Notes from the visit to the hobby brand. They sell indoor model aircraft and palm-sized walking robots, and want a micro digital servo under their own name, made by us, 200,000 a year. It goes out with loose horns and screws. Customers will fit it to models they already own, so the mounting and horn sizes are fixed.

**Fits**
- Drops into a plate cut-out of 20.4 × 8.5 mm, which has a notch for the lead at the horn end. Two M2 screws hold it, 24.4 mm apart on the long centre line.
- Takes the brand's horns: 20-tooth spline, 3.8 mm outside, with a 1.4 mm self-tapping screw that enters 2.8 mm.
- Three-way receiver plug, 1.25 mm pitch.

**Room and mass**
- At most 13.5 mm below the plate's upper face, 25 mm high in all and 32 mm long, lead aside.
- 2.5 g without lead and plug.

**Work**
- Stall torque 0.088 N·m at 4.8 V, for two seconds at a time. It must bear the pushrod force that this makes on a 10 mm horn.
- 2.5 N lasting load on the same horn.
- 60° in 0.08 s, unloaded, at 4.8 V.
- At least 100° of travel for pulses of 1 to 2 ms, from 3.3 or 5 V logic.
- No more than 3° of free play at the horn.
- Customers press horns on by hand; allow 20 N.

**Supply and surroundings**
- 4.8 to 6 V from the receiver, 3.6 W at most.
- Dry rooms only.

We are a contract maker of small electromechanical goods. We have machining, sheet and wire work, casting, moulding in plastics, rubber and metal powder, gear cutting, printing and board assembly, and the usual suppliers of motors, sensors, bearings, screws, cable and adhesives.

## Design

**Loads at the horn**

1. Stall torque on a 10 mm horn gives 0.088 / 0.010 = 8.8 N at the pushrod. The lasting load is 2.5 N × 10 mm = 0.025 N·m. Stall sizes teeth, pins and case; the lasting load sizes the motor's heating.

**Fitting the works through the cut-out**

2. The body is 20 × 8.2 mm. All axes stand upright in one row: output, pin A, pin B, motor, at centres of 4.3, 4.2 and 3.8 mm. A motor lying flat would save height, but needs a right-angle mesh whose depth depends on how far the motor is pushed in. Parallel spur gears don't mind that.

3. The motor is a bought coreless type, 6 × 10 mm. At stall it draws 4.8 V / (7.5 + 0.85 Ω) = 0.57 A and gives 0.57 × 1.15 = 0.66 mN·m. The potentiometer sits under the output gear, and the board lies below it.

**Five meshes in an 8.2 mm case**

4. At 0.9 efficiency a mesh, four meshes would need 203:1. If the last two keep 2.78 and 2.5, the first two must give 5.4 each. A 9-tooth pinion of module 0.2 then needs a 49-tooth wheel, about 10 mm across, which won't pass the cut-out. Five meshes give 9:29, 10:32, 10:32, 9:25 and 8:20, or 229:1. The largest wheels are 6.7 mm across in a 7.0 mm room.

5. Output torque is 0.66 mN·m × 229 × 0.9⁵ = 0.089 N·m. Modules rise from 0.2 to 0.3, and the wheels widen from 0.6 to 2.87 mm, as the load grows. The last mesh carries 0.088 / 0.003 = 29 N tangentially. Its roots bear about 78 MPa by Lewis, against 135 for glass-filled PBT.

6. The gears are plastic. The output gear's toothed part is about 81 mm³: 0.12 g in PBT, 0.69 g in brass. The motor pinion and first gear are PA6, because their teeth bear 23 MPa at most against 45 for damp nylon. The other four are PBT-GF30.

7. On 6 V, the controller must hold the motor's mean at 4.8 V, which isn't in the model yet. Otherwise stall torque and tooth stress would rise by a quarter.

**Pins and the output's two journals**

8. The compound gears run on fixed pins of 420 stainless, 0.8 mm (A) and 0.6 mm (B). Pin A spans 6.68 mm and bends under 41 N·mm at stall: 41 / 0.050 mm³ = 0.8 GPa, so it must be hardened. At 0.6 mm it would see 1.9 GPa.

9. The output gear's 4.19 mm collar runs in a reamed 4.25 mm bore in the cover. Below, the sensor shaft runs in a tower on the gear deck. With pushrod and tooth forces in line, the collar takes 29 N on 4.19 × 0.55 mm, or 13 MPa. A 4 × 7 × 2 mm ball bearing would add about 0.2 g.

10. A horn pressed on at 20 N bears on the tower's top, at about 5 MPa. The sensor shaft floats 0.15 mm endways, so its track is spared.

11. Hard stops stand 80° each way from centre, outside the commanded 60° and inside the sensor's 220° sweep. At stall the lug pushes with 0.088 / 0.0024 = 37 N on 1.45 × 0.95 mm, or 27 MPa.

**A case held without screws**

12. There are three PA6 tiers, 0.6 mm thick, with seams at 3.9 and 12 mm. The middle tier carries the gear deck: motor and sensor enter from below, gears from above. Four 1 mm steel screws, 14 mm long, would weigh 0.34 g. Hexagon pegs, 1.0 mm over corners, crush into 0.9 mm holes instead, and a band of tape goes round all three tiers.

13. The ears belong to the top cover, which also holds the output's upper journal. A sideways pushrod load makes 8.8 × 9.05 = 80 N·mm at the plate, or about 10 N at each screw and 17 MPa in the 1 mm ears.

**Making 200,000 a year**

- Case and gears: injection moulded. A hob has no run-out where a pinion meets its wheel. Case walls have 0.5° of draft. Gear gates break off in dimples, placed where their stubs clear the neighbours.
- Gear bores, pin seats and axis centres: tuned at the mould's trial, to 0.01 mm.
- Turret bore: moulded small, then reamed.
- Pins: cut from wire. Scatter in length goes into 0.25 mm of room under each.
- Board: 10.4 × 6.4 × 0.4 mm FR4, programmed before wiring.
- Bought: motor, potentiometer, plug, wire, tape. The label is die-cut PET.

**Wires**

- Three 0.6 mm cores leave by a notch at the output end, pinched 0.1 mm by a tongue on the middle case. The lead is 150 mm long as sold; 20 mm is drawn.
- Two 0.4 mm wires run to the motor and three to the sensor, in loops long enough to solder with the bottom cover beside the case.

**Order of assembly**

1. Press the pinion on the motor shaft.
2. Push motor and potentiometer into the middle case from below, and glue them.
3. Press in both pins, with a ram that stops on the upper seam. Grease them.
4. Stack gears one to four. Centre the sensor and press on the output gear, backing the shaft.
5. Press on the top cover.
6. Lay the board in the bottom cover, solder, lay the lead in its notch and press the cover on.
7. Sweep the travel, then fit label and tape.

Service is by replacement: the pegs crush only once.

**Check against the brief**

- Cut-out: met. 20.0 mm long, and 8.33 mm wide over label and tape.
- Mounting screws: met. 2.2 mm holes, 24.4 mm apart, with room for heads up to 3.8 mm across.
- Horn and its screw: spline and pilot hole met. 20 teeth, 3.8 mm, with a pilot hole 3.4 mm deep. The horn's arm must stay above the pin boss, which ends at 19.8 mm. That isn't shown: the brand's horns have to be measured, and the boss changed if they foul it. The model still lacks the loose horns and screws.
- Plug: met, as bought.
- Below the plate, height, length: met. 12.0, 22.5 and 28.4 mm, against 13.5, 25 and 32.
- Mass, 2.5 g: missed. The estimate is 2.8 g, still to be weighed. Motor and sensor alone take 1.2 g. Walls of 0.5 mm would save only about 0.14 g and fill worse. So before release I ask the brand whether 2.8 g will do; if not, a motor about 0.3 g lighter has to be found, and the torque and speed worked out again, since both may suffer. The model still has the present motor.
- Stall torque: to be tested. It is 0.089 N·m at 0.9 a mesh, but 0.080 at 0.88, and less as the winding warms. If it falls short, motor or ratio must change, and speed and power be worked out again.
- Strength at stall: to be tested. Long pin A's top socket takes about 28 N on 0.8 × 0.8 mm, or 44 MPa, close to the limit of damp nylon. The controller therefore drops to the lasting torque after two seconds. If the socket yields, the top cover needs a glass-filled grade.
- Lasting load: 0.029 N·m available at 0.19 A and 0.3 W in the motor; its temperature is to be tested.
- Speed: to be tested. Steady running at 920°/s gives 60° in 0.065 s, which leaves 0.015 s for starting; the start is still to be worked out from the rotor's inertia.
- Travel: met, 120° against 100°.
- Pulses and logic: to be tested on the first sample, with the sense of rotation.
- Free play: to be tested. The estimate is 2°. If mould scatter forces running fits of 0.04 mm instead of 0.02, it can pass 3° and miss. The drawings still pass gear bores 0.05 mm over size; that limit must come below 0.02.
- Horn press, 20 N: to be tested. Held by its ears alone, the push pulls on the upper seam's pegs. Their grip has to be worked out before release; if it is too weak, they must be glued. There is no leaflet yet to have the customer back the base.
- Supply: to be tested. At stall on 6 V, 6² / 8.35 × 0.8 = 3.45 W, plus 0.04 W for logic, leaves only 0.1 W for scatter in the motor's winding, which must be bought at 7.25 Ω or more.
- Dry rooms: met. The seams are not sealed.

There is no clutch, so a hard knock on the horn can strip teeth. A clutch would add mass, so this stays open until the brand says whether it will take the risk.

design.py (build123d, millimetres) builds the pieces and their assembly, and ends with product, the parts list, where each made piece names the folder of its shop programs. Its other words: bodies: what moves as one, the first standing still; joins: how the copies of a body hold; joints: a tree, each at 0 in the pose drawn; couples: gears, screws, belts and cables; cables: drawn only; order: each copy with the way it comes from, and how far; show: about six seconds of the product at work; in_place: wound, tied or threaded where it sits; yearly: how many are made in a year; spec: the ratings, loads, sizes and flows of such a product; drives: what moves each axis; tools: tool points with their payload; tolerances: datums, sizes and fits that matter, by piece.

FILE: design.py
"""Sub-micro digital servo, 2.5 g class: coreless motor, five spur meshes, potentiometer and control board in a pegged and taped three-tier case."""
import math
from collections import namedtuple

from build123d import *


# Case. Heights are from the underside of the bottom cover.
CASE_GRADE = "PA6"
BODY_L, BODY_W, BODY_H = 20, 8.2, 16.3
LOWER_SEAM, UPPER_SEAM = 3.9, 12
CORNER_R, EDGE_R, FOOT_R, ROOT_R = 0.8, 0.3, 0.4, 0.2
WALL, RIB = 0.6, 0.6
DRAFT = 0.5
FEATURE_DRAFT = 1
SLOPE_X, SLOPE_ANGLE = 5.7, 16  # the cover falls away over the motor
TURRET_D, TURRET_TOP = 8.1, 19.1
NOSE_D = 4.55  # small turret over the last pinion
BOSS_D, BOSS_H, BOSS_R = 2, 0.7, 0.2
DIMPLE_AT, DIMPLE_D, DIMPLE_DEPTH = (1.6, -1.8), 1.3, 0.1
GUIDE_W, GUIDE_Y = 0.6, 3  # ribs in the cover, between the two rows of wheels
EAR_SPAN, EAR_SHOULDERS, EAR_W, EAR_T = 28.4, 24, 7.8, 1
EAR_CORNER_R, EAR_EDGE_R, EAR_ROOT_R = 1, 0.15, 0.3
EAR_PITCH, EAR_HOLE_D = 24.4, 2.2  # for M2 screws (ISO 273, fine)
PEG_INSET, PEG_HOLE_D, PEG_CHAMFER = 1, 0.9, 0.15
UPPER_PEG_L, UPPER_HOLE_DEPTH, LOWER_PEG_L, LOWER_HOLE_DEPTH = 1.9, 2.3, 1.5, 2.7
POST_R = 0.85
PEG_GRID = (BODY_L - 2 * PEG_INSET, BODY_W - 2 * PEG_INSET, 2, 2)
LABEL_L, LABEL_H, LABEL_T, LABEL_R, LABEL_X = 14, 8, 0.05, 0.2, -0.6
TAPE_W, TAPE_T, BLISTER_D = 5, 0.04, 3.2  # round all three tiers, between the small turret and the slope; it is rubbed down over the pin's boss
TAPE_X = SLOPE_X - TAPE_W / 2

# Fits, on the diameter. The gear train is precision moulded: its core pins are lapped at the mould's trial
# until bores and seats gauge 0 to 0.01 over size, and axis centres hold 0.01 either way.
# A lot is rejected beyond these limits (under and over size), which go on the drawings.
BORE_LIMITS, SEAT_LIMITS, POCKET_LIMITS, COLLAR_LIMITS = (-0.01, 0.05), (-0.05, 0.01), (-0.05, 0.03), (-0.04, 0.04)
PRESS = 0.02
CRUSH, CRUSH_RIB_D, CRUSH_RIB_ANGLES = 0.1, 0.3, (100, 180, 260)  # the corners of the hexagon pegs and the ribs in the output's socket flatten, and take up any scatter
SLIP = 0.03
PIN_SLIP = 0.01
RUN = 0.02
COLLAR_RUN = 0.06  # a moulded collar in a reamed bore; unloaded, the tower and the sensor's bush hold the output closer
LEAD_IN, SEAT_LEAD_IN = 0.1, 0.15
END_FLOAT = 0.03  # at each thrust face
PAD_H, PAD_D = 0.1, 1.5  # raised thrust faces, which keep the ends of the teeth clear
GATE_D, GATE_DEPTH, GATE_X = 0.8, 0.12, -1.7  # dimple in which a gear's gate breaks off, clear of the pinion below; the weld line runs into the tooth opposite

# Coreless motor 6 x 10, with flying leads
MOTOR_D, MOTOR_L, MOTOR_EDGE_R, MOTOR_FOOT = 6, 10, 0.3, 0.65
MOTOR_NOSE_D, MOTOR_NOSE_H = 2, 0.1
MOTOR_SHAFT_D, MOTOR_SHAFT_FLAT, MOTOR_SHAFT_OUT, MOTOR_SHAFT_IN = 0.8, 0.25, 1.35, 8
MOTOR_LEAD_R, MOTOR_LEAD_ANGLE, MOTOR_GROOVE = 1.8, 140, 0.5  # the leads lie sunk in the end cap, so that the can needs no clocking
MOTOR_SEAT_DEPTH, MOTOR_ROOM, PINION_HOLE_D = 2, 0.1, 2.5  # the motor goes in with its pinion on
MOTOR_LEDGE_REACH = 1.5  # the ledge that it stops on, from its axis toward the gears
DECK_TOP = MOTOR_FOOT + MOTOR_L
DECK_Z = DECK_TOP - WALL

# Gear train, from the motor to the output; 229:1 in all. Pairs are (pinion, wheel).
# Pins, journals and teeth take a PAO and PTFE grease for plastics, NLGI 1.
# Contact ratios are 1.23 or more, and 1.1 or more through all the play; the output has 2 degrees of lost motion.
# At stall the tooth roots bear 12, 23, 66, 77 and 78 MPa: 0.6 at most of what damp nylon (45) and glass-filled PBT (135) stand.
Mesh = namedtuple("Mesh", "module centres teeth shifts tips backlash")
MESHES = (
    Mesh(0.2, 3.8, (9, 29), (0.2, -0.2), (2.25, 6.1), 0.03),
    Mesh(0.2, 4.2, (10, 32), (0.2, -0.2), (2.45, 6.7), 0.03),
    Mesh(0.2, 4.2, (10, 32), (0.2, -0.2), (2.45, 6.7), 0.02),
    Mesh(0.25, 4.2, (9, 25), (0.1, -0.3), (2.75, 6.55), 0.02),
    Mesh(0.3, 4.3, (8, 20), (0.4, -0.05), (3.15, 6.65), 0.02),
)
PINION, WHEEL = 0, 1
PRESSURE_ANGLE = 25
TIP_CLEARANCE, ROOT_ROUND = 0.15, 0.3  # in modules
GEAR_GRADES, OUTPUT_GRADE, PINION_GRADE = ("PA6", "PBT-GF30", "PBT-GF30", "PBT-GF30"), "PBT-GF30", "PA6"
WHEEL_FACES = (0.6, 0.75, 0.75, 1.5)
WHEEL_GAP, WHEEL_ROOM, TOOTH_CHAMFER = 0.25, 0.1, 0.08  # between overlapping wheels; round a wheel's tips; at the teeth's upper ends
WHEEL_ROOM_R = MESHES[1].tips[WHEEL] / 2 + WHEEL_ROOM
OUTPUT_X = -(BODY_L - BODY_W) / 2
PIN_A_X = OUTPUT_X + MESHES[4].centres
PIN_B_X = PIN_A_X + MESHES[3].centres
MOTOR_X = PIN_B_X + MESHES[0].centres
GEAR_X = (PIN_B_X, PIN_A_X, PIN_B_X, PIN_A_X)
COVER_CEILING, TURRET_CEILING = BODY_H - WALL, TURRET_TOP - WALL
*GEAR_Z, OUTPUT_Z = [DECK_TOP + (k + 1) * WHEEL_GAP + sum(WHEEL_FACES[:k]) for k in range(5)]
GEAR_H = [top - END_FLOAT - PAD_H - z for z, top in zip(GEAR_Z, (GEAR_Z[2], GEAR_Z[3], COVER_CEILING, TURRET_CEILING))]
PINION_H, PINION_BORE_DEPTH = 1.7, 1.2  # pressed on until the shaft meets its cap
PINION_Z = DECK_TOP + MOTOR_SHAFT_OUT - PINION_BORE_DEPTH
PIN_A_D, PIN_B_D, PIN_FOOT, PIN_CHAMFER = 0.8, 0.6, 9.4, 0.1  # pressed into the deck to height, by a ram that stops on the upper seam
PIN_FOOT_ROOM = 0.25  # under each pin, where the scatter of its cut length goes
PIN_FLOOR = PIN_FOOT - PIN_FOOT_ROOM
GEAR_PINS = (PIN_B_D, PIN_A_D, PIN_B_D, PIN_A_D)
PIN_SEAT_D, PIN_SOCKET, PIN_END_ROOM = 1.9, 1, 0.05
PIN_A_L = TURRET_CEILING + PIN_SOCKET - PIN_END_ROOM - PIN_FOOT
PIN_B_L = COVER_CEILING + PIN_SOCKET - PIN_END_ROOM - PIN_FOOT

# Output gear. The spline is the 20-tooth sub-micro horn spline.
OUTPUT_FACE = TURRET_CEILING - PAD_H - END_FLOAT - OUTPUT_Z
THRUST_D = 5.2  # ring under the turret's top
JOURNAL_D, COLLAR_TOP = 4.25, 19.6
COLLAR_D = JOURNAL_D - COLLAR_RUN
SPLINE_TEETH, SPLINE_D, SPLINE_ROOT_D, SPLINE_LAND, SPLINE_TOP, SPLINE_CHAMFER = 20, 3.8, 3.45, 0.14, 22.5, 0.2
SPLINE_GATE_R = 1.2  # under the horn, on the side of the working teeth
HORN_PILOT_D, HORN_PILOT_DEPTH = 1.2, 3.4  # for a 1.4 self-tapping horn screw that enters 2.8
SOCKET_DEPTH, SOCKET_ROOM = 2.5, 0.1  # pressed on to the end of the sensor's shaft, which is backed from below
TOWER_D, TOWER_MOUTH = 3, 0.8  # lower journal and thrust seat of the output, open where the wheels pass
LUG_R0, LUG_R1, LUG_ANGLE, LUG_H = 1.65, 3.1, 30, 1.1
STOP_TRAVEL = 80  # hard stops, each way from centre; they bear the stall torque
STOP_T, STOP_REACH, STOP_Y, STOP_DROP = 1.1, 2.3, 3.35, 0.15
BRACE_L, BRACE_T = 1.5, 0.85  # in front of each stop, under the lug's path
TRAVEL = 60  # commanded, each way from centre

# Potentiometer under the output gear. Its shaft floats 0.15 endways, more than the gear does, so that no push reaches its track
POT_D, POT_H, POT_FLAT, POT_SEAT_DEPTH, POT_SWEEP = 6, 2.2, 2.6, 1.5, 220
POT_BUSH_D, POT_BUSH_H = 1.9, 0.5
POT_SHAFT_D, POT_SHAFT_FLAT = 1.3, 0.35
POT_TAG_Y, POT_TAG_PITCH, POT_TAG = -1.9, 1.2, (0.6, 0.2, 1.2)

# Control board and what holds it
BOARD_L, BOARD_W, BOARD_T, BOARD_R = 10.4, 6.4, 0.4, 0.5
BOARD_X, BOARD_Z = -2.7, 1.85
BOARD_TOP = BOARD_Z + BOARD_T
BOARD_PLAY, NEST_LEAD_IN, NEST_RISE = 0.1, 0.25, 0.6  # all round it, in the nest of ribs in the bottom cover
LEDGE_XS, LEDGE_Y, END_RIB_Y = (-6.5, 1.2), 2.75, 1.7
FINGER_X, FINGER_Y, FINGER_W, FINGER_T = -2.2, 2.75, 0.75, 0.6  # on the middle case
END_STOP_W = 1.2  # between the board and the motor
LEAD_D, LEAD_PITCH, WIRE_D, WIRE_LOOP_Z = 0.6, 0.65, 0.4, 5
NOTCH_W, NOTCH_PLAY, LEAD_PINCH = 2.2, 0.1, 0.1  # lead exit at the output end
LEAD_PADS = [(-4.25, y) for y in (0.95, 0, -0.95)]  # pulse, supply, ground; on the board, from its middle
POT_PADS = [(x, -2.35) for x in (-3.05, -2.05, -1.05)]  # wiper, logic supply, ground
MOTOR_PADS = [(2, y) for y in (-2.35, 2.35)]

# Receiver plug, 3-way at 1.25 pitch
PLUG_W, PLUG_L, PLUG_H, PLUG_PITCH = 5.5, 4, 3.2, 1.25
PLUG_X, PLUG_Y = -13, 15

UP = (Align.CENTER, Align.CENTER, Align.MIN)
DOWN = (Align.CENTER, Align.CENTER, Align.MAX)


def lean(height, angle=DRAFT):
    return height * math.tan(math.radians(angle))


def polar(radius, angle):
    return radius * math.cos(math.radians(angle)), radius * math.sin(math.radians(angle))


def toothed(mesh, which, z=0):
    """Involute outline of a mesh's pinion or wheel, with rounded roots and one tooth on +x."""
    module, teeth, shift = mesh.module, mesh.teeth[which], mesh.shifts[which]
    pitch_r = module * teeth / 2
    base_r = pitch_r * math.cos(math.radians(PRESSURE_ANGLE))
    tip_r, root_r = mesh.tips[which] / 2, mesh.centres - mesh.tips[1 - which] / 2 - module * TIP_CLEARANCE
    foot_r = root_r + ROOT_ROUND * module
    start_r = max(base_r, foot_r)

    def involute(r):
        angle = math.acos(min(base_r / r, 1))
        return math.tan(angle) - angle

    def half(r):
        thickness = math.pi / 2 + 2 * shift * math.tan(math.radians(PRESSURE_ANGLE)) - mesh.backlash / module / 2
        return math.degrees(thickness / teeth + involute(pitch_r) - involute(r))

    radii = [start_r + (tip_r - start_r) * (k / 4) ** 1.5 for k in range(5)]
    step = 360 / teeth
    with BuildSketch(Plane.XY.offset(z)) as outline:
        with BuildLine():
            for at in (k * step for k in range(teeth)):
                for side in (-1, 1):
                    Spline([polar(r, at + side * half(r)) for r in radii])
                    if start_r > foot_r:
                        Line(polar(foot_r, at + side * half(start_r)), polar(start_r, at + side * half(start_r)))
                ThreePointArc(polar(tip_r, at - half(tip_r)), polar(tip_r, at), polar(tip_r, at + half(tip_r)))
                ThreePointArc(polar(foot_r, at + half(start_r)), polar(root_r, at + step / 2), polar(foot_r, at + step - half(start_r)))
        make_face()
    return outline.sketch


def toothed_blank(mesh, which, z, face):
    """A mesh's pinion or wheel from z upward; the upper ends of its teeth are chamfered, so that the next gear slides into mesh."""
    with BuildPart() as gear:
        with Locations((0, 0, z)):
            Cylinder(mesh.tips[which] / 2 + TOOTH_CHAMFER, face, align=UP)
        chamfer(gear.edges().group_by(Axis.Z)[-1], 2 * TOOTH_CHAMFER)
        extrude(toothed(mesh, which, z), face, mode=Mode.INTERSECT)
    return gear.part


def flatted(d, flat, z=0):
    """The section of a shaft, or of its socket, with a flat on +x."""
    with BuildSketch(Plane.XY.offset(z)) as outline:
        Circle(d / 2)
        with Locations((flat, 0)):
            Rectangle(d, 2 * d, align=(Align.MIN, Align.CENTER), mode=Mode.SUBTRACT)
    return outline.sketch


def case_outline(z):
    with BuildSketch(Plane.XY.offset(z)) as outline:
        RectangleRounded(BODY_L, BODY_W, CORNER_R)
    return outline.sketch


def tier_room(z, depth):
    """The inside of a case tier from its seam at z, up or down by depth, with a post for a peg in each corner."""
    seam = Plane(origin=(0, 0, z), z_dir=(0, 0, math.copysign(1, depth)))
    with BuildPart() as room:
        with BuildSketch(Plane.XY.offset(z)) as outline:
            Rectangle(BODY_L - 2 * WALL, BODY_W - 2 * WALL)
            with GridLocations(*PEG_GRID):
                Circle(POST_R, mode=Mode.SUBTRACT)
            fillet(outline.vertices(), EDGE_R)
        extrude(amount=abs(depth), dir=seam.z_dir)
        draft([face for face in room.faces() if abs(face.normal_at().Z) < 0.5], seam, DRAFT)
    return room.part


def under_slope(drop):
    """All that lies above the cover's sloping end, lowered by drop."""
    run, top = BODY_L / 2 - SLOPE_X + 1, BODY_H - UPPER_SEAM - drop
    with BuildSketch(Plane.XZ) as wedge:
        Polygon((SLOPE_X - 1, top + lean(1, SLOPE_ANGLE)), (SLOPE_X + run, top - lean(run, SLOPE_ANGLE)), (SLOPE_X + run, top + lean(1, SLOPE_ANGLE)), align=None)
    return wedge.sketch


def cover_room():
    """The gear room under the top cover, from the upper seam."""
    ceiling = COVER_CEILING - UPPER_SEAM
    with BuildPart() as room:
        add(tier_room(0, ceiling))
        extrude(under_slope(WALL / math.cos(math.radians(SLOPE_ANGLE))), BODY_W, both=True, mode=Mode.SUBTRACT)
        fillet([e for e in room.edges() if e.bounding_box().min.Z > ceiling / 2 and not (e.length > BODY_W / 2 and abs(e.center().X - SLOPE_X) < 0.01)], ROOT_R)
        with BuildSketch(Plane.XY.offset(ceiling)):
            with Locations([((PIN_A_X + PIN_B_X) / 2, way * (GUIDE_Y + BODY_W / 2) / 2) for way in (-1, 1)]):
                RectangleRounded(GUIDE_W, BODY_W / 2 - GUIDE_Y, ROOT_R)
        extrude(amount=-ceiling, taper=DRAFT, mode=Mode.SUBTRACT)
        add(turrets(ceiling - ROOT_R, TURRET_CEILING - COVER_CEILING + ROOT_R, inside=True))
    return room.part


def turrets(z, height, inside=False):
    """The round turret over the output gear and its nose over the last pinion, or the room inside them."""
    radius, width, edge = (TURRET_D / 2 - WALL, NOSE_D - 2 * WALL, LEAD_IN) if inside else (TURRET_D / 2, NOSE_D, EDGE_R)
    with BuildPart() as nose:
        with BuildSketch(Plane(origin=((OUTPUT_X + PIN_A_X) / 2, 0, z))):
            SlotCenterToCenter(PIN_A_X - OUTPUT_X, width)
        extrude(amount=height, taper=DRAFT)
        fillet(nose.edges().group_by(Axis.Z)[-1], edge)
    with BuildPart() as turret:
        with Locations((OUTPUT_X, 0, z)):
            Cone(radius, radius - lean(height), height, align=UP)
        fillet(turret.edges().group_by(Axis.Z)[-1], edge)
        add(nose.part)
    return turret.part


def ears():
    """Both mounting ears as one plate: straight flanks, and an arc across each end."""
    rise = (EAR_SPAN - EAR_SHOULDERS) / 2
    end_r = (EAR_W ** 2 / 4 + rise ** 2) / (2 * rise)
    with BuildPart() as plate:
        with BuildSketch() as outline:
            SlotOverall(EAR_SPAN, 2 * end_r)
            Rectangle(2 * EAR_SPAN, EAR_W, mode=Mode.INTERSECT)
            fillet([v for v in outline.vertices() if abs(v.Y) > EAR_W / 4], EAR_CORNER_R)
        extrude(amount=EAR_T)
        draft([face for face in plate.faces() if abs(face.normal_at().Z) < 0.5], Plane.XY, FEATURE_DRAFT)
        fillet(plate.edges().group_by(Axis.Z)[-1], EAR_EDGE_R)
    return plate.part


def ear_roots():
    """The cove between each ear and the end wall."""
    wall = BODY_L / 2 - lean(EAR_T + EAR_ROOT_R)
    with BuildPart() as coves:
        with BuildSketch(Plane.XZ):
            with Locations((wall, EAR_T)):
                Rectangle(2 * EAR_ROOT_R, 2 * EAR_ROOT_R)
            with Locations((wall + EAR_ROOT_R, EAR_T + EAR_ROOT_R)):
                Circle(EAR_ROOT_R, mode=Mode.SUBTRACT)
            mirror(about=Plane.YZ)
        extrude(amount=BODY_W / 2 - CORNER_R, both=True)
    return coves.part


def pegs(z, length):
    """A hexagon peg in each corner, standing up or down from the seam at z by length."""
    with BuildPart() as peg:
        with BuildSketch():
            RegularPolygon((PEG_HOLE_D + CRUSH) / 2, 6)
        extrude(amount=abs(length))
        chamfer(peg.edges().group_by(Axis.Z)[-1], PEG_CHAMFER)
    with BuildPart() as corners:
        with Locations(Plane(origin=(0, 0, z), x_dir=(1, 0, 0), z_dir=(0, 0, length))), GridLocations(*PEG_GRID):
            add(peg.part)
    return corners.part


def make_top_cover():
    """Origin on the upper seam."""
    deck, turret = BODY_H - UPPER_SEAM, TURRET_TOP - UPPER_SEAM
    with BuildPart() as cover:
        extrude(case_outline(0), deck, taper=DRAFT)
        extrude(under_slope(0), BODY_W, both=True, mode=Mode.SUBTRACT)
        fillet([e for e in cover.edges() if e.bounding_box().min.Z > deck / 2 and not (e.length > BODY_W / 2 and abs(e.center().X - SLOPE_X) < 0.01)], EDGE_R)
        add(turrets(deck - EDGE_R, turret - deck + EDGE_R))
        for x, z in ((PIN_A_X, turret), (PIN_B_X, deck)):
            with BuildSketch(Plane(origin=(x, 0, z))):
                Circle(BOSS_D / 2)
            extrude(amount=BOSS_H, taper=FEATURE_DRAFT)
            fillet(cover.edges(Select.LAST).group_by(Axis.Z)[-1], BOSS_R)
        add(ears())
        add(ear_roots())
        with BuildSketch():
            with GridLocations(EAR_PITCH, 0, 2, 1):
                Circle(EAR_HOLE_D / 2)
        extrude(amount=EAR_T, mode=Mode.SUBTRACT)
        add(cover_room(), mode=Mode.SUBTRACT)
        # Upper journal of the output and sockets of the gear pins, each in a raised thrust face
        for x, z, pad, bore, depth in (
                (OUTPUT_X, turret, THRUST_D, JOURNAL_D, WALL),
                (PIN_A_X, turret, PAD_D, PIN_A_D + PIN_SLIP, PIN_SOCKET),
                (PIN_B_X, deck, PAD_D, PIN_B_D + PIN_SLIP, PIN_SOCKET)):
            with Locations((x, 0, z - WALL - PAD_H)):
                Cone(pad / 2, pad / 2 + PAD_H, PAD_H, align=UP)
                Cylinder(bore / 2, PAD_H + depth, align=UP, mode=Mode.SUBTRACT)
                Cone(bore / 2 + SEAT_LEAD_IN, bore / 2, SEAT_LEAD_IN, align=UP, mode=Mode.SUBTRACT)
        with Locations((*DIMPLE_AT, deck)):
            Cone(DIMPLE_D / 2 - DIMPLE_DEPTH, DIMPLE_D / 2, DIMPLE_DEPTH, align=DOWN, mode=Mode.SUBTRACT)
        add(pegs(0, -UPPER_PEG_L))
    return cover.part


def output_pedestal():
    """What stands on the deck under the output gear: the tower that it runs on, and a braced hard stop on each side. Origin on the output's axis."""
    face_angle = 180 - STOP_TRAVEL - LUG_ANGLE / 2
    inner, outer = polar(TOWER_D / 4, face_angle), (lean(STOP_Y, 90 - face_angle), STOP_Y)
    brace_y, wall_y = STOP_Y - BRACE_T, (BODY_W - WALL) / 2
    brace = [(-BRACE_L, brace_y), (STOP_REACH, brace_y)]
    with BuildPart() as pedestal:
        for corners, end in (
                (brace + [(STOP_REACH, wall_y), (-BRACE_L, wall_y)], UPPER_SEAM),
                (brace + [(STOP_REACH, STOP_Y), (-BRACE_L, STOP_Y)], OUTPUT_Z - LUG_H - WHEEL_GAP),
                ([inner, (STOP_T, inner[1]), (STOP_T, brace_y), (STOP_REACH, brace_y), (STOP_REACH, STOP_Y), outer], OUTPUT_Z - STOP_DROP)):
            with BuildSketch():
                Polygon(*corners, align=None)
                mirror(about=Plane.XZ)
            extrude(amount=end - DECK_TOP, taper=DRAFT)
        height = OUTPUT_Z - END_FLOAT - DECK_TOP
        Cone(TOWER_D / 2 + lean(height), TOWER_D / 2, height, align=UP)
        with Locations((PIN_A_X - OUTPUT_X, 0, 0)):
            Cone(WHEEL_ROOM_R, WHEEL_ROOM_R + lean(height), height, align=UP, mode=Mode.SUBTRACT)
        Cylinder((POT_SHAFT_D + RUN) / 2, height, align=UP, mode=Mode.SUBTRACT)
        with BuildSketch():
            Rectangle(TOWER_D, TOWER_MOUTH, align=(Align.MIN, Align.CENTER))
        extrude(amount=height, taper=-DRAFT, mode=Mode.SUBTRACT)
    return pedestal.part


def make_middle_case():
    """Origin on the lower seam."""
    top, floor, deck = UPPER_SEAM - LOWER_SEAM, DECK_TOP - LOWER_SEAM, DECK_Z - LOWER_SEAM
    across = BODY_W - WALL
    with BuildPart() as case:
        extrude(case_outline(0), top, taper=DRAFT)
        add(tier_room(0, deck), mode=Mode.SUBTRACT)
        fillet(case.edges().filter_by_position(Axis.Z, deck - 0.01, deck + 0.01), ROOT_R)
        add(tier_room(top, floor - top), mode=Mode.SUBTRACT)
        # Motor pocket: a rib on the near pin's seat, one on each side, and the end wall
        with BuildSketch(Plane.XY.offset(deck)):
            with Locations((MOTOR_X - MOTOR_D / 2 - RIB / 4, 0)):
                Rectangle(RIB, PIN_SEAT_D)
            with Locations((MOTOR_X, 0)):
                Rectangle(RIB, across)
        extrude(amount=-MOTOR_SEAT_DEPTH, taper=DRAFT)
        # The motor's face lies flush with the deck and stops on a ledge, which the first wheel passes
        with BuildSketch(Plane(origin=(MOTOR_X, 0, floor))):
            Circle(BODY_W / 2)
            with Locations((-MOTOR_LEDGE_REACH, 0)):
                Rectangle(MOTOR_LEDGE_REACH + (BODY_L - WALL) / 2 - MOTOR_X, across, align=(Align.MIN, Align.CENTER), mode=Mode.INTERSECT)
            with Locations((PIN_B_X - MOTOR_X, 0)):
                Circle(MESHES[0].tips[WHEEL] / 2 + WHEEL_ROOM, mode=Mode.SUBTRACT)
            Circle(PINION_HOLE_D / 2, mode=Mode.SUBTRACT)
        extrude(amount=WALL)
        # Potentiometer pocket: a wall against its flat, tied to the far pin's seat, and a rib on each of the other sides
        with BuildSketch(Plane.XY.offset(deck)):
            with Locations((OUTPUT_X + POT_FLAT + (RIB + SLIP) / 2, 0)):
                Rectangle(RIB, POT_D / 2)
                Rectangle(RIB, PIN_SEAT_D - RIB, align=(Align.MIN, Align.CENTER))
            with Locations((OUTPUT_X, 0)):
                Rectangle(RIB, across)
            with Locations((OUTPUT_X - POT_D / 2, 0)):
                Rectangle(across - POT_D, RIB)
        extrude(amount=-POT_SEAT_DEPTH, taper=DRAFT)
        # A rib on each side runs on below the seam, as a finger that holds the board down
        for way in (-1, 1):
            with BuildSketch(Plane.XY.offset(deck)):
                with Locations((FINGER_X, way * (FINGER_Y - lean(deck) + across / 2) / 2)):
                    Rectangle(FINGER_W + 2 * lean(deck), across / 2 - FINGER_Y + lean(deck))
            extrude(amount=-deck, taper=DRAFT)
            with BuildSketch():
                with Locations((FINGER_X, way * (FINGER_Y + FINGER_T / 2))):
                    Rectangle(FINGER_W, FINGER_T)
            extrude(amount=BOARD_TOP + END_FLOAT - LOWER_SEAM, taper=DRAFT)
        # Tongue that closes the notch and pinches the lead
        with BuildSketch():
            with Locations((-(BODY_L - WALL) / 2, 0)):
                Rectangle(WALL, NOTCH_W - 2 * NOTCH_PLAY)
        extrude(amount=BOARD_TOP + LEAD_D - LEAD_PINCH - LOWER_SEAM, taper=FEATURE_DRAFT)
        # Seats of the gear pins, with the thrust faces of the first two gears
        for x, z, pin, d in zip(GEAR_X, GEAR_Z, GEAR_PINS, (PAD_D, PIN_SEAT_D)):
            with BuildSketch(Plane(origin=(x, 0, deck))):
                Circle(PIN_SEAT_D / 2)
            extrude(amount=PIN_FLOOR - WALL - DECK_Z, taper=FEATURE_DRAFT)
            with BuildSketch(Plane(origin=(x, 0, floor))):
                Circle(d / 2)
            extrude(amount=z - END_FLOAT - DECK_TOP, taper=FEATURE_DRAFT)
            with Locations((x, 0, z - END_FLOAT - LOWER_SEAM)):
                Cylinder((pin - PRESS) / 2, z - END_FLOAT - PIN_FLOOR, align=DOWN, mode=Mode.SUBTRACT)
                Cone((pin - PRESS) / 2, (pin - PRESS) / 2 + LEAD_IN, LEAD_IN, align=DOWN, mode=Mode.SUBTRACT)
        with Locations((MOTOR_X, 0, floor)):
            Cylinder((MOTOR_D + SLIP) / 2, floor, align=DOWN, mode=Mode.SUBTRACT)
        with Locations((MOTOR_X, 0, deck - MOTOR_SEAT_DEPTH)):
            Cone((MOTOR_D + SLIP) / 2 + LEAD_IN / 2, (MOTOR_D + SLIP) / 2, 3 * LEAD_IN, align=UP, mode=Mode.SUBTRACT)
        with Locations((OUTPUT_X, 0, 0)):
            add(extrude(flatted(POT_D + SLIP, POT_FLAT + SLIP / 2), deck, mode=Mode.PRIVATE), mode=Mode.SUBTRACT)
        with Locations((OUTPUT_X, 0, deck)):
            Cylinder((POT_BUSH_D + SLIP) / 2, WALL, align=UP, mode=Mode.SUBTRACT)
        with Locations((OUTPUT_X, 0, floor)):
            add(output_pedestal())
            Cone((POT_SHAFT_D + RUN) / 2 + LEAD_IN, (POT_SHAFT_D + RUN) / 2, LEAD_IN, align=UP, mode=Mode.SUBTRACT)
        for z, way, depth in ((0, 1, LOWER_HOLE_DEPTH), (top, -1, UPPER_HOLE_DEPTH)):
            with Locations(Plane(origin=(0, 0, z), x_dir=(1, 0, 0), z_dir=(0, 0, way))), GridLocations(*PEG_GRID):
                Cylinder(PEG_HOLE_D / 2, depth, align=UP, mode=Mode.SUBTRACT)
                Cone(PEG_HOLE_D / 2 + LEAD_IN, PEG_HOLE_D / 2, LEAD_IN, align=UP, mode=Mode.SUBTRACT)
    return case.part


def nest_rib(face, back, ledge=None):
    """The outline of a rib that locates the board: its face at the board's edge, a lead-in above it, and on the long sides a ledge under it."""
    way, top = math.copysign(1, back - face), BOARD_TOP + NEST_RISE
    foot = [(ledge + way * lean(BOARD_Z - WALL, FEATURE_DRAFT), BOARD_Z), (ledge, WALL)] if ledge else [(face - way * lean(BOARD_Z - WALL, FEATURE_DRAFT), WALL)]
    return [(back, WALL), (back - way * lean(top - WALL, FEATURE_DRAFT), top), (face + way * NEST_LEAD_IN, top), (face + way * lean(BOARD_T), BOARD_TOP), (face, BOARD_Z), *foot]


def make_bottom_cover():
    """Origin on the underside."""
    side, near, far = BOARD_W / 2 + BOARD_PLAY, BOARD_X - BOARD_L / 2 - BOARD_PLAY, BOARD_X + BOARD_L / 2 + BOARD_PLAY
    with BuildPart() as cover:
        extrude(case_outline(LOWER_SEAM), -LOWER_SEAM, taper=DRAFT)
        fillet(cover.edges().group_by(Axis.Z)[0], FOOT_R)
        add(tier_room(LOWER_SEAM, WALL - LOWER_SEAM), mode=Mode.SUBTRACT)
        fillet(cover.edges().filter_by_position(Axis.Z, WALL - 0.01, WALL + 0.01), ROOT_R)
        # The board's nest: two stepped ribs on each long side, two ribs at the lead's end, and a stop before the motor
        with BuildSketch(*[Plane.YZ.offset(x) for x in LEDGE_XS]):
            Polygon(*nest_rib(side, (BODY_W - WALL) / 2, LEDGE_Y), align=None)
            mirror(about=Plane.YZ)
        extrude(amount=RIB / 2, both=True)
        with BuildSketch(*[Plane.XZ.offset(way * END_RIB_Y) for way in (-1, 1)]):
            Polygon(*nest_rib(near, -(BODY_L - WALL) / 2), align=None)
        extrude(amount=RIB / 2, both=True)
        with BuildSketch(Plane.XZ):
            Polygon(*nest_rib(far, far + RIB), align=None)
        extrude(amount=END_STOP_W / 2, both=True)
        with BuildSketch(Plane.XY.offset(LOWER_SEAM)):
            with Locations((-BODY_L / 2, 0)):
                Rectangle(4 * WALL, NOTCH_W)
        extrude(amount=BOARD_TOP - LOWER_SEAM, taper=FEATURE_DRAFT, mode=Mode.SUBTRACT)
        with Locations((MOTOR_X, 0, WALL)):  # the end wall is relieved beside the motor
            depth = LOWER_SEAM - WALL
            Cone((MOTOR_D + MOTOR_ROOM) / 2, (MOTOR_D + MOTOR_ROOM) / 2 + lean(depth), depth, align=UP, mode=Mode.SUBTRACT)
        add(pegs(LOWER_SEAM, LOWER_PEG_L))
    return cover.part


def compound_gear(k):
    """The wheel of mesh k under the pinion of the next mesh. Origin on the wheel's underside."""
    bore = GEAR_PINS[k] + RUN
    with BuildPart() as gear:
        add(toothed_blank(MESHES[k], WHEEL, 0, WHEEL_FACES[k]))
        add(toothed_blank(MESHES[k + 1], PINION, WHEEL_FACES[k], GEAR_H[k] - WHEEL_FACES[k]))
        if k < 2:  # the next gear on its pin runs on this thrust face
            with Locations((0, 0, GEAR_H[k])):
                Cylinder(PAD_D / 2, PAD_H, align=UP)
        Cylinder(bore / 2, GEAR_H[k] + PAD_H, align=UP, mode=Mode.SUBTRACT)
        Cone(bore / 2 + LEAD_IN, bore / 2, LEAD_IN, align=UP, mode=Mode.SUBTRACT)
        with Locations((GATE_X, 0, 0)):
            Cone(GATE_D / 2, GATE_D / 2 - GATE_DEPTH, GATE_DEPTH, align=UP, mode=Mode.SUBTRACT)
    return gear.part


def make_first_gear():
    return compound_gear(0)


def make_second_gear():
    return compound_gear(1)


def make_third_gear():
    return compound_gear(2)


def make_fourth_gear():
    return compound_gear(3)


def make_motor_pinion():
    """Origin on the open end. The flat of its bore carries the torque."""
    with BuildPart() as pinion:
        add(toothed_blank(MESHES[0], PINION, 0, PINION_H))
        extrude(flatted(MOTOR_SHAFT_D - PRESS, MOTOR_SHAFT_FLAT), PINION_BORE_DEPTH, mode=Mode.SUBTRACT)
        Cone(MOTOR_SHAFT_D / 2 + LEAD_IN / 2, MOTOR_SHAFT_D / 2 - LEAD_IN, 1.5 * LEAD_IN, align=UP, mode=Mode.SUBTRACT)
        with Locations((0, 0, PINION_H)):
            Cone(GATE_D / 2 - GATE_DEPTH, GATE_D / 2, GATE_DEPTH, align=DOWN, mode=Mode.SUBTRACT)
    return pinion.part


def make_output_gear():
    """Origin on the underside of the teeth; the stop lug lies on +x."""
    collar, tip = COLLAR_TOP - OUTPUT_Z, SPLINE_TOP - OUTPUT_Z
    step, land = 360 / SPLINE_TEETH, math.degrees(SPLINE_LAND / SPLINE_D)
    with BuildPart() as gear:
        with BuildSketch(Plane.XY.offset(collar)):
            Polygon(*[polar(d / 2, k * step + a) for k in range(SPLINE_TEETH) for d, a in ((SPLINE_D, -land), (SPLINE_D, land), (SPLINE_ROOT_D, step / 2 - land), (SPLINE_ROOT_D, step / 2 + land))], align=None)
        extrude(amount=tip - collar)
        with BuildSketch(Plane.XZ):  # lead-in for the horn
            Polygon((SPLINE_D / 2 - 2 * SPLINE_CHAMFER, tip + SPLINE_CHAMFER), (SPLINE_D / 2 + SPLINE_CHAMFER, tip - 2 * SPLINE_CHAMFER), (SPLINE_D / 2 + SPLINE_CHAMFER, tip + SPLINE_CHAMFER), align=None)
        revolve(axis=Axis.Z, mode=Mode.SUBTRACT)
        Cylinder(COLLAR_D / 2, collar, align=UP)
        chamfer([e for e in gear.edges().filter_by(GeomType.CIRCLE) if abs(e.radius - COLLAR_D / 2) < 0.01 and e.center().Z > OUTPUT_FACE], LEAD_IN)
        extrude(toothed(MESHES[4], WHEEL), OUTPUT_FACE)
        with BuildSketch():  # stop lug
            Polygon((0, 0), polar(2 * LUG_R1, -LUG_ANGLE / 2), polar(2 * LUG_R1, LUG_ANGLE / 2), align=None)
            Circle(LUG_R1, mode=Mode.INTERSECT)
            Circle(LUG_R0, mode=Mode.SUBTRACT)
        extrude(amount=-LUG_H)
        with BuildSketch():  # the socket's ribs centre the shaft and hold flat on flat, without play
            add(flatted(POT_SHAFT_D + PIN_SLIP, POT_SHAFT_FLAT))
            with Locations([polar(POT_SHAFT_D / 2, angle) for angle in CRUSH_RIB_ANGLES]):
                Circle(CRUSH_RIB_D / 2, mode=Mode.SUBTRACT)
            add(flatted(POT_SHAFT_D - CRUSH, POT_SHAFT_FLAT))
        extrude(amount=SOCKET_DEPTH, mode=Mode.SUBTRACT)
        Cone(POT_SHAFT_D / 2 + LEAD_IN, POT_SHAFT_D / 2 - LEAD_IN, 2 * LEAD_IN, align=UP, mode=Mode.SUBTRACT)
        with Locations((-SPLINE_GATE_R, 0, tip)):
            Cone(GATE_D / 2 - GATE_DEPTH, GATE_D / 2, GATE_DEPTH, align=DOWN, mode=Mode.SUBTRACT)
        with Locations((0, 0, tip)):
            Cylinder(HORN_PILOT_D / 2, HORN_PILOT_DEPTH, align=DOWN, mode=Mode.SUBTRACT)
            Cone(HORN_PILOT_D / 2, HORN_PILOT_D / 2 + LEAD_IN, LEAD_IN, align=DOWN, mode=Mode.SUBTRACT)
    return gear.part


def gear_pin(d, length):
    with BuildPart() as pin:
        Cylinder(d / 2, length, align=UP)
        chamfer(pin.edges().filter_by(GeomType.CIRCLE), PIN_CHAMFER)
    return pin.part


def make_long_pin():
    return gear_pin(PIN_A_D, PIN_A_L)


def make_short_pin():
    return gear_pin(PIN_B_D, PIN_B_L)


def make_control_board():
    with BuildPart() as board:
        with BuildSketch():
            RectangleRounded(BOARD_L, BOARD_W, BOARD_R)
        extrude(amount=BOARD_T)
    return board.part


def make_label():
    with BuildPart() as label:
        with BuildSketch():
            RectangleRounded(LABEL_L, LABEL_H, LABEL_R)
        extrude(amount=LABEL_T)
    return label.part


def make_tape():
    """One turn, drawn tight over the three tiers and the label. Origin under its middle, on the underside of the case."""
    half, foot, top = BODY_W / 2, BODY_W / 2 - lean(LOWER_SEAM), BODY_W / 2 - lean(BODY_H - UPPER_SEAM)
    with BuildSketch(Plane.YZ) as case:
        Polygon((-foot, 0), (foot, 0), (half, LOWER_SEAM), (half, UPPER_SEAM), (top, BODY_H), (-top, BODY_H), (-half, UPPER_SEAM), (-half - LABEL_T, LOWER_SEAM), align=None)
        fillet(case.vertices().group_by(Axis.Y)[0], FOOT_R)
        fillet(case.vertices().group_by(Axis.Y)[-1], EDGE_R)
    boss = (PIN_B_X - TAPE_X, 0, BODY_H)
    with BuildPart() as tape:
        extrude(offset(case.sketch, TAPE_T, kind=Kind.INTERSECTION, mode=Mode.PRIVATE), TAPE_W / 2, both=True)
        with Locations(boss):
            Cone(BLISTER_D / 2 + 2 * TAPE_T, BOSS_D / 2 + TAPE_T / 2, BOSS_H + TAPE_T, align=UP)
            Cone(BLISTER_D / 2, BOSS_D / 2, BOSS_H, align=UP, mode=Mode.SUBTRACT)
        extrude(case.sketch, TAPE_W / 2, both=True, mode=Mode.SUBTRACT)
    return tape.part


def make_motor_can():
    """Origin on the front face."""
    with BuildPart() as can:
        Cylinder(MOTOR_D / 2, MOTOR_L, align=DOWN)
        fillet(can.edges().filter_by(GeomType.CIRCLE), MOTOR_EDGE_R)
        Cylinder(MOTOR_NOSE_D / 2, MOTOR_NOSE_H, align=UP)
        with Locations([Location((*polar(MOTOR_LEAD_R, way * MOTOR_LEAD_ANGLE), -MOTOR_L), way * MOTOR_LEAD_ANGLE) for way in (-1, 1)]):
            Box(MOTOR_D / 2, MOTOR_GROOVE, MOTOR_GROOVE, align=(Align.MIN, Align.CENTER, Align.MIN), mode=Mode.SUBTRACT)
        with Locations((0, 0, MOTOR_NOSE_H)):
            Cylinder((MOTOR_SHAFT_D + RUN) / 2, MOTOR_NOSE_H + MOTOR_SHAFT_IN + END_FLOAT, align=DOWN, mode=Mode.SUBTRACT)
    return can.part


def make_motor_shaft():
    with BuildPart() as shaft:
        with Locations((0, 0, -MOTOR_SHAFT_IN)):
            Cylinder(MOTOR_SHAFT_D / 2, MOTOR_SHAFT_IN + MOTOR_NOSE_H, align=UP)
        extrude(flatted(MOTOR_SHAFT_D, MOTOR_SHAFT_FLAT, MOTOR_NOSE_H), MOTOR_SHAFT_OUT - MOTOR_NOSE_H)
        chamfer(shaft.edges().group_by(Axis.Z)[-1], LEAD_IN)
    return shaft.part


def make_potentiometer():
    """Origin on the face that bears on the deck."""
    with BuildPart() as pot:
        extrude(flatted(POT_D, POT_FLAT), -POT_H)
        chamfer(pot.edges().group_by(Axis.Z)[-1], 2 * LEAD_IN)
        Cylinder(POT_BUSH_D / 2, POT_BUSH_H, align=UP)
        chamfer(pot.edges().group_by(Axis.Z)[-1], LEAD_IN)
        with Locations((0, POT_TAG_Y, -POT_H)), GridLocations(POT_TAG_PITCH, 0, 3, 1):
            Box(*POT_TAG, align=DOWN)
        with Locations((0, 0, POT_BUSH_H)):
            Cylinder((POT_SHAFT_D + RUN) / 2, POT_BUSH_H + POT_H, align=DOWN, mode=Mode.SUBTRACT)
    return pot.part


def make_potentiometer_shaft():
    neck = OUTPUT_Z - SOCKET_ROOM - DECK_Z
    with BuildPart() as shaft:
        with Locations((0, 0, -POT_H)):
            Cylinder(POT_SHAFT_D / 2, POT_H + neck, align=UP)
        extrude(flatted(POT_SHAFT_D, POT_SHAFT_FLAT, neck), SOCKET_ROOM + SOCKET_DEPTH)
        chamfer(shaft.edges().group_by(Axis.Z)[-1], LEAD_IN)
    return shaft.part


def make_plug():
    """Origin under the middle of the face that the cores enter."""
    with BuildPart() as plug:
        Box(PLUG_W, PLUG_L / 4, PLUG_H, align=(Align.CENTER, Align.MIN, Align.MIN))  # grip
        Box(PLUG_W - PLUG_PITCH, PLUG_L, PLUG_H * 3 / 4, align=(Align.CENTER, Align.MIN, Align.MIN))
        chamfer(plug.edges().group_by(Axis.Y)[-1], 2 * LEAD_IN)
        with Locations((0, 0, PLUG_H / 4)):  # polarising ribs
            Box(PLUG_W - PLUG_PITCH / 2, PLUG_L * 3 / 4, PLUG_H / 4, align=(Align.CENTER, Align.MIN, Align.MAX))
        with BuildSketch(Plane.XZ.offset(-PLUG_L)):
            with Locations((0, PLUG_H * 3 / 8)), GridLocations(PLUG_PITCH, 0, 3, 1):
                Rectangle(PLUG_PITCH / 2, PLUG_PITCH / 2)
        extrude(amount=PLUG_L / 2, mode=Mode.SUBTRACT)
    return plug.part


def pinion_turn(mesh, wheel_turn, toward):
    """Where a pinion's first tooth stands, if its wheel stands at wheel_turn and sees it in the direction toward."""
    pinion, wheel = MESHES[mesh].teeth
    return (toward + 180 + 180 / pinion - (wheel_turn - toward) * wheel / pinion) % 360


TURNS = [180]  # motor, four gears, output: every tooth faces a gap
for mesh, toward in ((4, 0), (3, 0), (2, 180), (1, 0), (0, 0)):
    TURNS.insert(0, pinion_turn(mesh, TURNS[0], toward))


def cable(d, colour, *points):
    return {"d": d, "finish": f"{colour} plastic", "through": [["case", list(at), list(way)] for at, way in points]}


def lead_core(k, colour):
    """From its pad, through the notch and round behind the case to the plug."""
    x, y = LEAD_PADS[k]
    side, z, bend = 1 - k, BOARD_TOP + LEAD_D / 2, 2.7
    wall = -BODY_L / 2 - 0.3
    return cable(LEAD_D, colour,
                 ((BOARD_X + x, y, z), (-1, 0, 0)),
                 ((wall + 1, side * LEAD_PITCH, z), (-1, 0, 0)),
                 ((wall, side * LEAD_PITCH, z), (-1, 0, 0)),
                 ((PLUG_X + side * LEAD_PITCH, bend, z), (0, 1, 0)),
                 ((PLUG_X + side * LEAD_PITCH, PLUG_Y - 5, PLUG_H / 2), (0, 1, -0.1)),
                 ((PLUG_X + side * PLUG_PITCH, PLUG_Y, PLUG_H * 3 / 8), (0, 1, 0)))


def pot_wire(k, pad, colour):
    """From a tag to its pad in a loop across the case, long enough to lay the bottom cover beside it and solder. The wiper's loop lies inside the others."""
    top = Vector(OUTPUT_X + (k - 1) * POT_TAG_PITCH, POT_TAG_Y, DECK_Z - POT_H - POT_TAG[2])
    foot = Vector(BOARD_X + POT_PADS[pad][0], POT_PADS[pad][1], BOARD_TOP)
    x, bend = (top.X + foot.X) / 2, 3.25 * WIRE_D
    reach = BOARD_W / 2 - WIRE_D * (3 if k == 1 else 1)
    return cable(WIRE_D, colour,
                 (top, (0, 1, -0.4)),
                 ((top.X, reach - bend, WIRE_LOOP_Z + bend), (0, 1, 0)),
                 ((x, reach, WIRE_LOOP_Z), (0, 0, -1)),
                 ((foot.X, reach - bend, WIRE_LOOP_Z - bend), (0, -1, 0)),
                 ((foot.X, foot.Y + bend, WIRE_LOOP_Z - bend), (0, -1, 0)),
                 (foot, (0, 0, -1)))


def motor_wire(k, colour):
    """Out of its groove in the end cap, up beside the can, and over in a slack loop to its pad."""
    angle, low, bend = (2 * k - 1) * MOTOR_LEAD_ANGLE, MOTOR_FOOT + MOTOR_GROOVE / 2, 3.25 * WIRE_D
    axis, out = Vector(MOTOR_X, 0, low), Vector(*polar(1, angle))
    rise = axis + out * (MOTOR_D / 2 + bend) + Vector(0, 0, bend)
    foot = Vector(BOARD_X + MOTOR_PADS[k][0], MOTOR_PADS[k][1], BOARD_TOP)
    across = Vector(foot.X - rise.X, foot.Y - rise.Y)
    return cable(WIRE_D, colour,
                 (axis + out * MOTOR_LEAD_R, out),
                 (axis + out * MOTOR_D / 2, out),
                 (rise, (0, 0, 1)),
                 ((rise.X, rise.Y, WIRE_LOOP_Z), (0, 0, 1)),
                 (((rise.X + foot.X) / 2, (rise.Y + foot.Y) / 2, WIRE_LOOP_Z + across.length / 2), across.normalized()),
                 ((foot.X, foot.Y, WIRE_LOOP_Z), (0, 0, -1)),
                 (foot, (0, 0, -1)))

MOTOR = "coreless motor 6 x 10, flatted shaft 0.8, flying leads, 4.8 to 6 V, 7.5 ohms, 1.15 mN m per A, 36000 rpm at 4.8 V, clockwise from the shaft end with red on plus"
POT = f"servo potentiometer 6 mm, 5k linear, {POT_SWEEP} deg, flatted shaft 1.3 with 0.15 end float"
GEARS = ("First gear", "Second gear", "Third gear", "Fourth gear")
TRAIN = ("motor", "first gear", "second gear", "third gear", "fourth gear", "output")
TOOTHED = ("Motor pinion-1", *(f"{name}-1" for name in GEARS), "Output gear-1")
CASE_FINISH = "clear #7488c4 plastic"

product = {
    "name": "Sub-micro digital servo, 2.5 g",
    "yearly": 200000,
    "pieces": {
        "Top cover": {"folder": "top_cover", "material": CASE_GRADE, "finish": CASE_FINISH},
        "Middle case": {"folder": "middle_case", "material": CASE_GRADE, "finish": CASE_FINISH},
        "Bottom cover": {"folder": "bottom_cover", "material": CASE_GRADE, "finish": CASE_FINISH},
        "Output gear": {"folder": "output_gear", "material": OUTPUT_GRADE, "finish": "white plastic"},
        **{name: {"folder": name.lower().replace(" ", "_"), "material": grade, "finish": "white plastic"} for name, grade in zip(GEARS, GEAR_GRADES)},
        "Motor pinion": {"folder": "motor_pinion", "material": PINION_GRADE, "finish": "white plastic"},
        "Long pin": {"folder": "long_pin", "material": "stainless steel 420", "finish": "steel"},
        "Short pin": {"folder": "short_pin", "material": "stainless steel 420", "finish": "steel"},
        "Control board": {"folder": "control_board", "material": "FR4", "finish": "dark green plastic"},
        "Label": {"folder": "label", "material": "PET", "finish": "black plastic"},
        "Tape": {"bought": "clear self-adhesive PET tape, 5 wide, 0.04 thick", "material": "PET", "finish": "clear", "grams": 0.013},
        "Motor can": {"bought": MOTOR, "material": "steel, nickel plated", "finish": "nickel", "grams": 0.95},
        "Motor shaft": {"bought": MOTOR, "material": "stainless steel", "finish": "steel", "grams": 0.05},
        "Potentiometer": {"bought": POT, "material": "bakelite", "finish": "black plastic", "grams": 0.12},
        "Potentiometer shaft": {"bought": POT, "material": "brass", "finish": "brass", "grams": 0.08},
        "Plug": {"bought": "receiver plug, 3-way, 1.25 mm pitch, with crimp contacts, 1 A", "material": "PA6", "finish": "white plastic", "grams": 0.04},
    },
    "bodies": {
        "case": ["Middle case-1"],
        "output": ["Output gear-1", "Potentiometer shaft-1"],
        **{name.lower(): [f"{name}-1"] for name in GEARS},
        "motor": ["Motor shaft-1", "Motor pinion-1"],
    },
    "joins": [  # label and tape are self-adhesive
        ["Top cover-1", "Middle case-1", "press"],
        ["Bottom cover-1", "Middle case-1", "press"],
        ["Motor can-1", "Middle case-1", "glue"],
        ["Potentiometer-1", "Middle case-1", "glue"],
        ["Motor pinion-1", "Motor shaft-1", "press"],
        ["Output gear-1", "Potentiometer shaft-1", "press"],
        ["Long pin-1", "Middle case-1", "press"],
        ["Short pin-1", "Middle case-1", "press"],
        ["Label-1", "Middle case-1", "glue"],
        ["Tape-1", "Top cover-1", "glue"],
        ["Tape-1", "Bottom cover-1", "glue"],
    ],
    "joints": [
        {"name": "output", "type": "hinge", "on": "case", "moves": "output", "at": [OUTPUT_X, 0, TURRET_CEILING], "axis": [0, 0, 1], "range": [-TRAVEL, TRAVEL]},
        *[{"name": name.lower(), "type": "hinge", "on": "case", "moves": name.lower(), "at": [x, 0, z + h / 2], "axis": [0, 0, 1]} for name, x, z, h in zip(GEARS, GEAR_X, GEAR_Z, GEAR_H)],
        {"name": "motor", "type": "hinge", "on": "case", "moves": "motor", "at": [MOTOR_X, 0, DECK_TOP], "axis": [0, 0, 1]},
    ],
    "couples": [{"follows": TRAIN[k], "drive": TRAIN[k + 1], "ratio": -MESHES[k].teeth[WHEEL] / MESHES[k].teeth[PINION], "between": [TOOTHED[k], TOOTHED[k + 1]]} for k in reversed(range(5))],
    # Peak, for two seconds: 4.8 V over 7.5 ohms and 0.85 in bridge and lead drive 0.57 A, or 0.65 mN m; x 229 x 0.9 for each of five meshes.
    # Rated is the lasting load, a third of the peak: 0.19 A and 0.3 W in the motor. Unloaded, 36000 rpm / 229 is 940 deg/s.
    "drives": [{"joint": "output", "by": ["Motor can-1", "Motor shaft-1"], "rated": 0.029, "peak": 0.088, "speed": 920, "brake": False}],
    "tools": [{"on": "Output gear-1", "at": [OUTPUT_X, 0, SPLINE_TOP], "payload_kg": 0.27}],
    # Rails: 4.8 to 6 V, 0.8 A at most, from the receiver by the red and brown cores (32 AWG) to J1; logic, 0.65 V less, 6 mA, through D1.
    # Motor: bridge Q1 to Q4 (1 A), by J2 and the red and blue leads.
    # Potentiometer: wiper, logic rail and ground by J3 and the white, red and black wires to the ADC of controller U1.
    # Sense, from above: Q3 and Q2 put plus on the red lead; the motor turns clockwise, the output anticlockwise, and the wiper toward its red wire.
    # Command: the orange core, through R1 to a TTL input of U1, which reads 2 to 6 V as high and times the edges by interrupt.
    # There is no brake or stop button: the servo goes limp without its supply or its pulses. After two seconds at stall it falls back to the rated torque.
    # The lead is 150 long as sold and 20 here
    "cables": [
        *[lead_core(k, colour) for k, colour in enumerate(("orange", "red", "brown"))],
        pot_wire(0, 1, "red"), pot_wire(1, 0, "white"), pot_wire(2, 2, "black"),
        *[motor_wire(k, colour) for k, colour in enumerate(("red", "blue"))],
    ],
    "order": [
        {"group": "motor", "steps": [{"put": ["Motor can-1", "Motor shaft-1"]}, {"put": ["Motor pinion-1"], "from": [0, 0, 1], "travel": 4}]},
        {"put": ["Middle case-1"]},
        {"put": ["@motor"], "from": [0, 0, -1], "travel": 14},
        {"put": ["Potentiometer-1", "Potentiometer shaft-1"], "from": [0, 0, -1], "travel": 18},
        {"put": ["Long pin-1", "Short pin-1"], "from": [0, 0, 1], "travel": 10},
        *[{"put": [name], "from": [0, 0, 1], "travel": 10} for name in TOOTHED[1:]],
        {"put": ["Top cover-1"], "from": [0, 0, 1], "travel": 14},
        # The board drops into its nest and the lead into its notch. The wires are soldered with the cover beside the case, whose fingers then hold the board down.
        {"group": "base", "steps": [{"put": ["Bottom cover-1"]}, {"put": ["Control board-1"], "from": [0, 0, 1], "travel": 6}]},
        {"put": ["@base"], "from": [0, 0, -1], "travel": 8},
        {"put": ["Label-1"], "from": [0, -1, 0], "travel": 6},
        {"put": ["Tape-1"], "in_place": "wound"},
        {"put": ["Plug-1"], "from": [0, 0, 1], "travel": 6},  # comes crimped on the lead, and lies by the case
    ],
    "show": [
        {"move": {"output": TRAVEL}, "seconds": 1.2},
        {"move": {"output": -TRAVEL}, "seconds": 2},
        {"move": {"output": TRAVEL / 2}, "seconds": 1.4},
        {"move": {"output": -TRAVEL / 4}, "seconds": 0.8},
        {"move": {"output": 0}, "seconds": 0.6},
    ],
    "tolerances": {
        "Middle case": {"features": [
            *[{"at": [x, 0, DECK_Z - LOWER_SEAM], "size": SEAT_LIMITS} for x in (PIN_A_X, PIN_B_X)],
            {"at": [MOTOR_X, 0, DECK_Z - LOWER_SEAM], "d": MOTOR_D + SLIP, "size": POCKET_LIMITS}]},
        "Top cover": {"features": [{"at": [x, 0, z - UPPER_SEAM], "size": BORE_LIMITS} for x, z in ((PIN_A_X, TURRET_TOP), (PIN_B_X, BODY_H))]},
        **{name: {"features": [{"at": [0, 0, h / 2], "size": BORE_LIMITS}]} for name, h in zip(GEARS, GEAR_H)},
        "Motor pinion": {"features": [{"at": [0, 0, PINION_BORE_DEPTH / 2], "d": MOTOR_SHAFT_D - PRESS, "size": SEAT_LIMITS}]},
        "Output gear": {"features": [{"at": [COLLAR_D / 2, 0, TURRET_TOP - OUTPUT_Z], "size": COLLAR_LIMITS}]},
    },
    "spec": {"grams": 2.5, "volts": 6, "watts": 3.6, "mates": [["Top cover-1", f"holes {EAR_PITCH}"]], "loads": [
        {"joint": "output", "newton_metres": 0.088},
        {"on": "Output gear-1", "newtons": 8.8, "way": [0, 1, 0], "at": [OUTPUT_X, 0, (COLLAR_TOP + SPLINE_TOP) / 2]},  # the pushrod at stall
        {"on": "Output gear-1", "newtons": 20, "way": [0, 0, -1], "at": [OUTPUT_X, 0, SPLINE_TOP]}]},  # a horn pressed on
}

if __name__ == "__main__":
    label_rise = (UPPER_SEAM - LOWER_SEAM) / 2
    assembly = Compound(children=[
        Location((0, 0, LOWER_SEAM)) * make_middle_case(),  # Middle case-1
        Location((0, 0, 0)) * make_bottom_cover(),  # Bottom cover-1
        Location((0, 0, UPPER_SEAM)) * make_top_cover(),  # Top cover-1
        Location((OUTPUT_X, 0, OUTPUT_Z), (0, 0, TURNS[5])) * make_output_gear(),  # Output gear-1
        Location((GEAR_X[3], 0, GEAR_Z[3]), (0, 0, TURNS[4])) * make_fourth_gear(),  # Fourth gear-1
        Location((GEAR_X[2], 0, GEAR_Z[2]), (0, 0, TURNS[3])) * make_third_gear(),  # Third gear-1
        Location((GEAR_X[1], 0, GEAR_Z[1]), (0, 0, TURNS[2])) * make_second_gear(),  # Second gear-1
        Location((GEAR_X[0], 0, GEAR_Z[0]), (0, 0, TURNS[1])) * make_first_gear(),  # First gear-1
        Location((MOTOR_X, 0, PINION_Z), (0, 0, TURNS[0])) * make_motor_pinion(),  # Motor pinion-1
        Location((PIN_A_X, 0, PIN_FOOT)) * make_long_pin(),  # Long pin-1
        Location((PIN_B_X, 0, PIN_FOOT)) * make_short_pin(),  # Short pin-1
        Location((MOTOR_X, 0, DECK_TOP)) * make_motor_can(),  # Motor can-1
        Location((MOTOR_X, 0, DECK_TOP), (0, 0, TURNS[0])) * make_motor_shaft(),  # Motor shaft-1
        Location((OUTPUT_X, 0, DECK_Z)) * make_potentiometer(),  # Potentiometer-1
        Location((OUTPUT_X, 0, DECK_Z), (0, 0, TURNS[5])) * make_potentiometer_shaft(),  # Potentiometer shaft-1
        Location((BOARD_X, 0, BOARD_Z)) * make_control_board(),  # Control board-1
        Location((LABEL_X, lean(label_rise) - BODY_W / 2, LOWER_SEAM + label_rise), (90 - DRAFT, 0, 0)) * make_label(),  # Label-1
        Location((TAPE_X, 0, 0)) * make_tape(),  # Tape-1
        Location((PLUG_X, PLUG_Y, 0)) * make_plug(),  # Plug-1
    ])
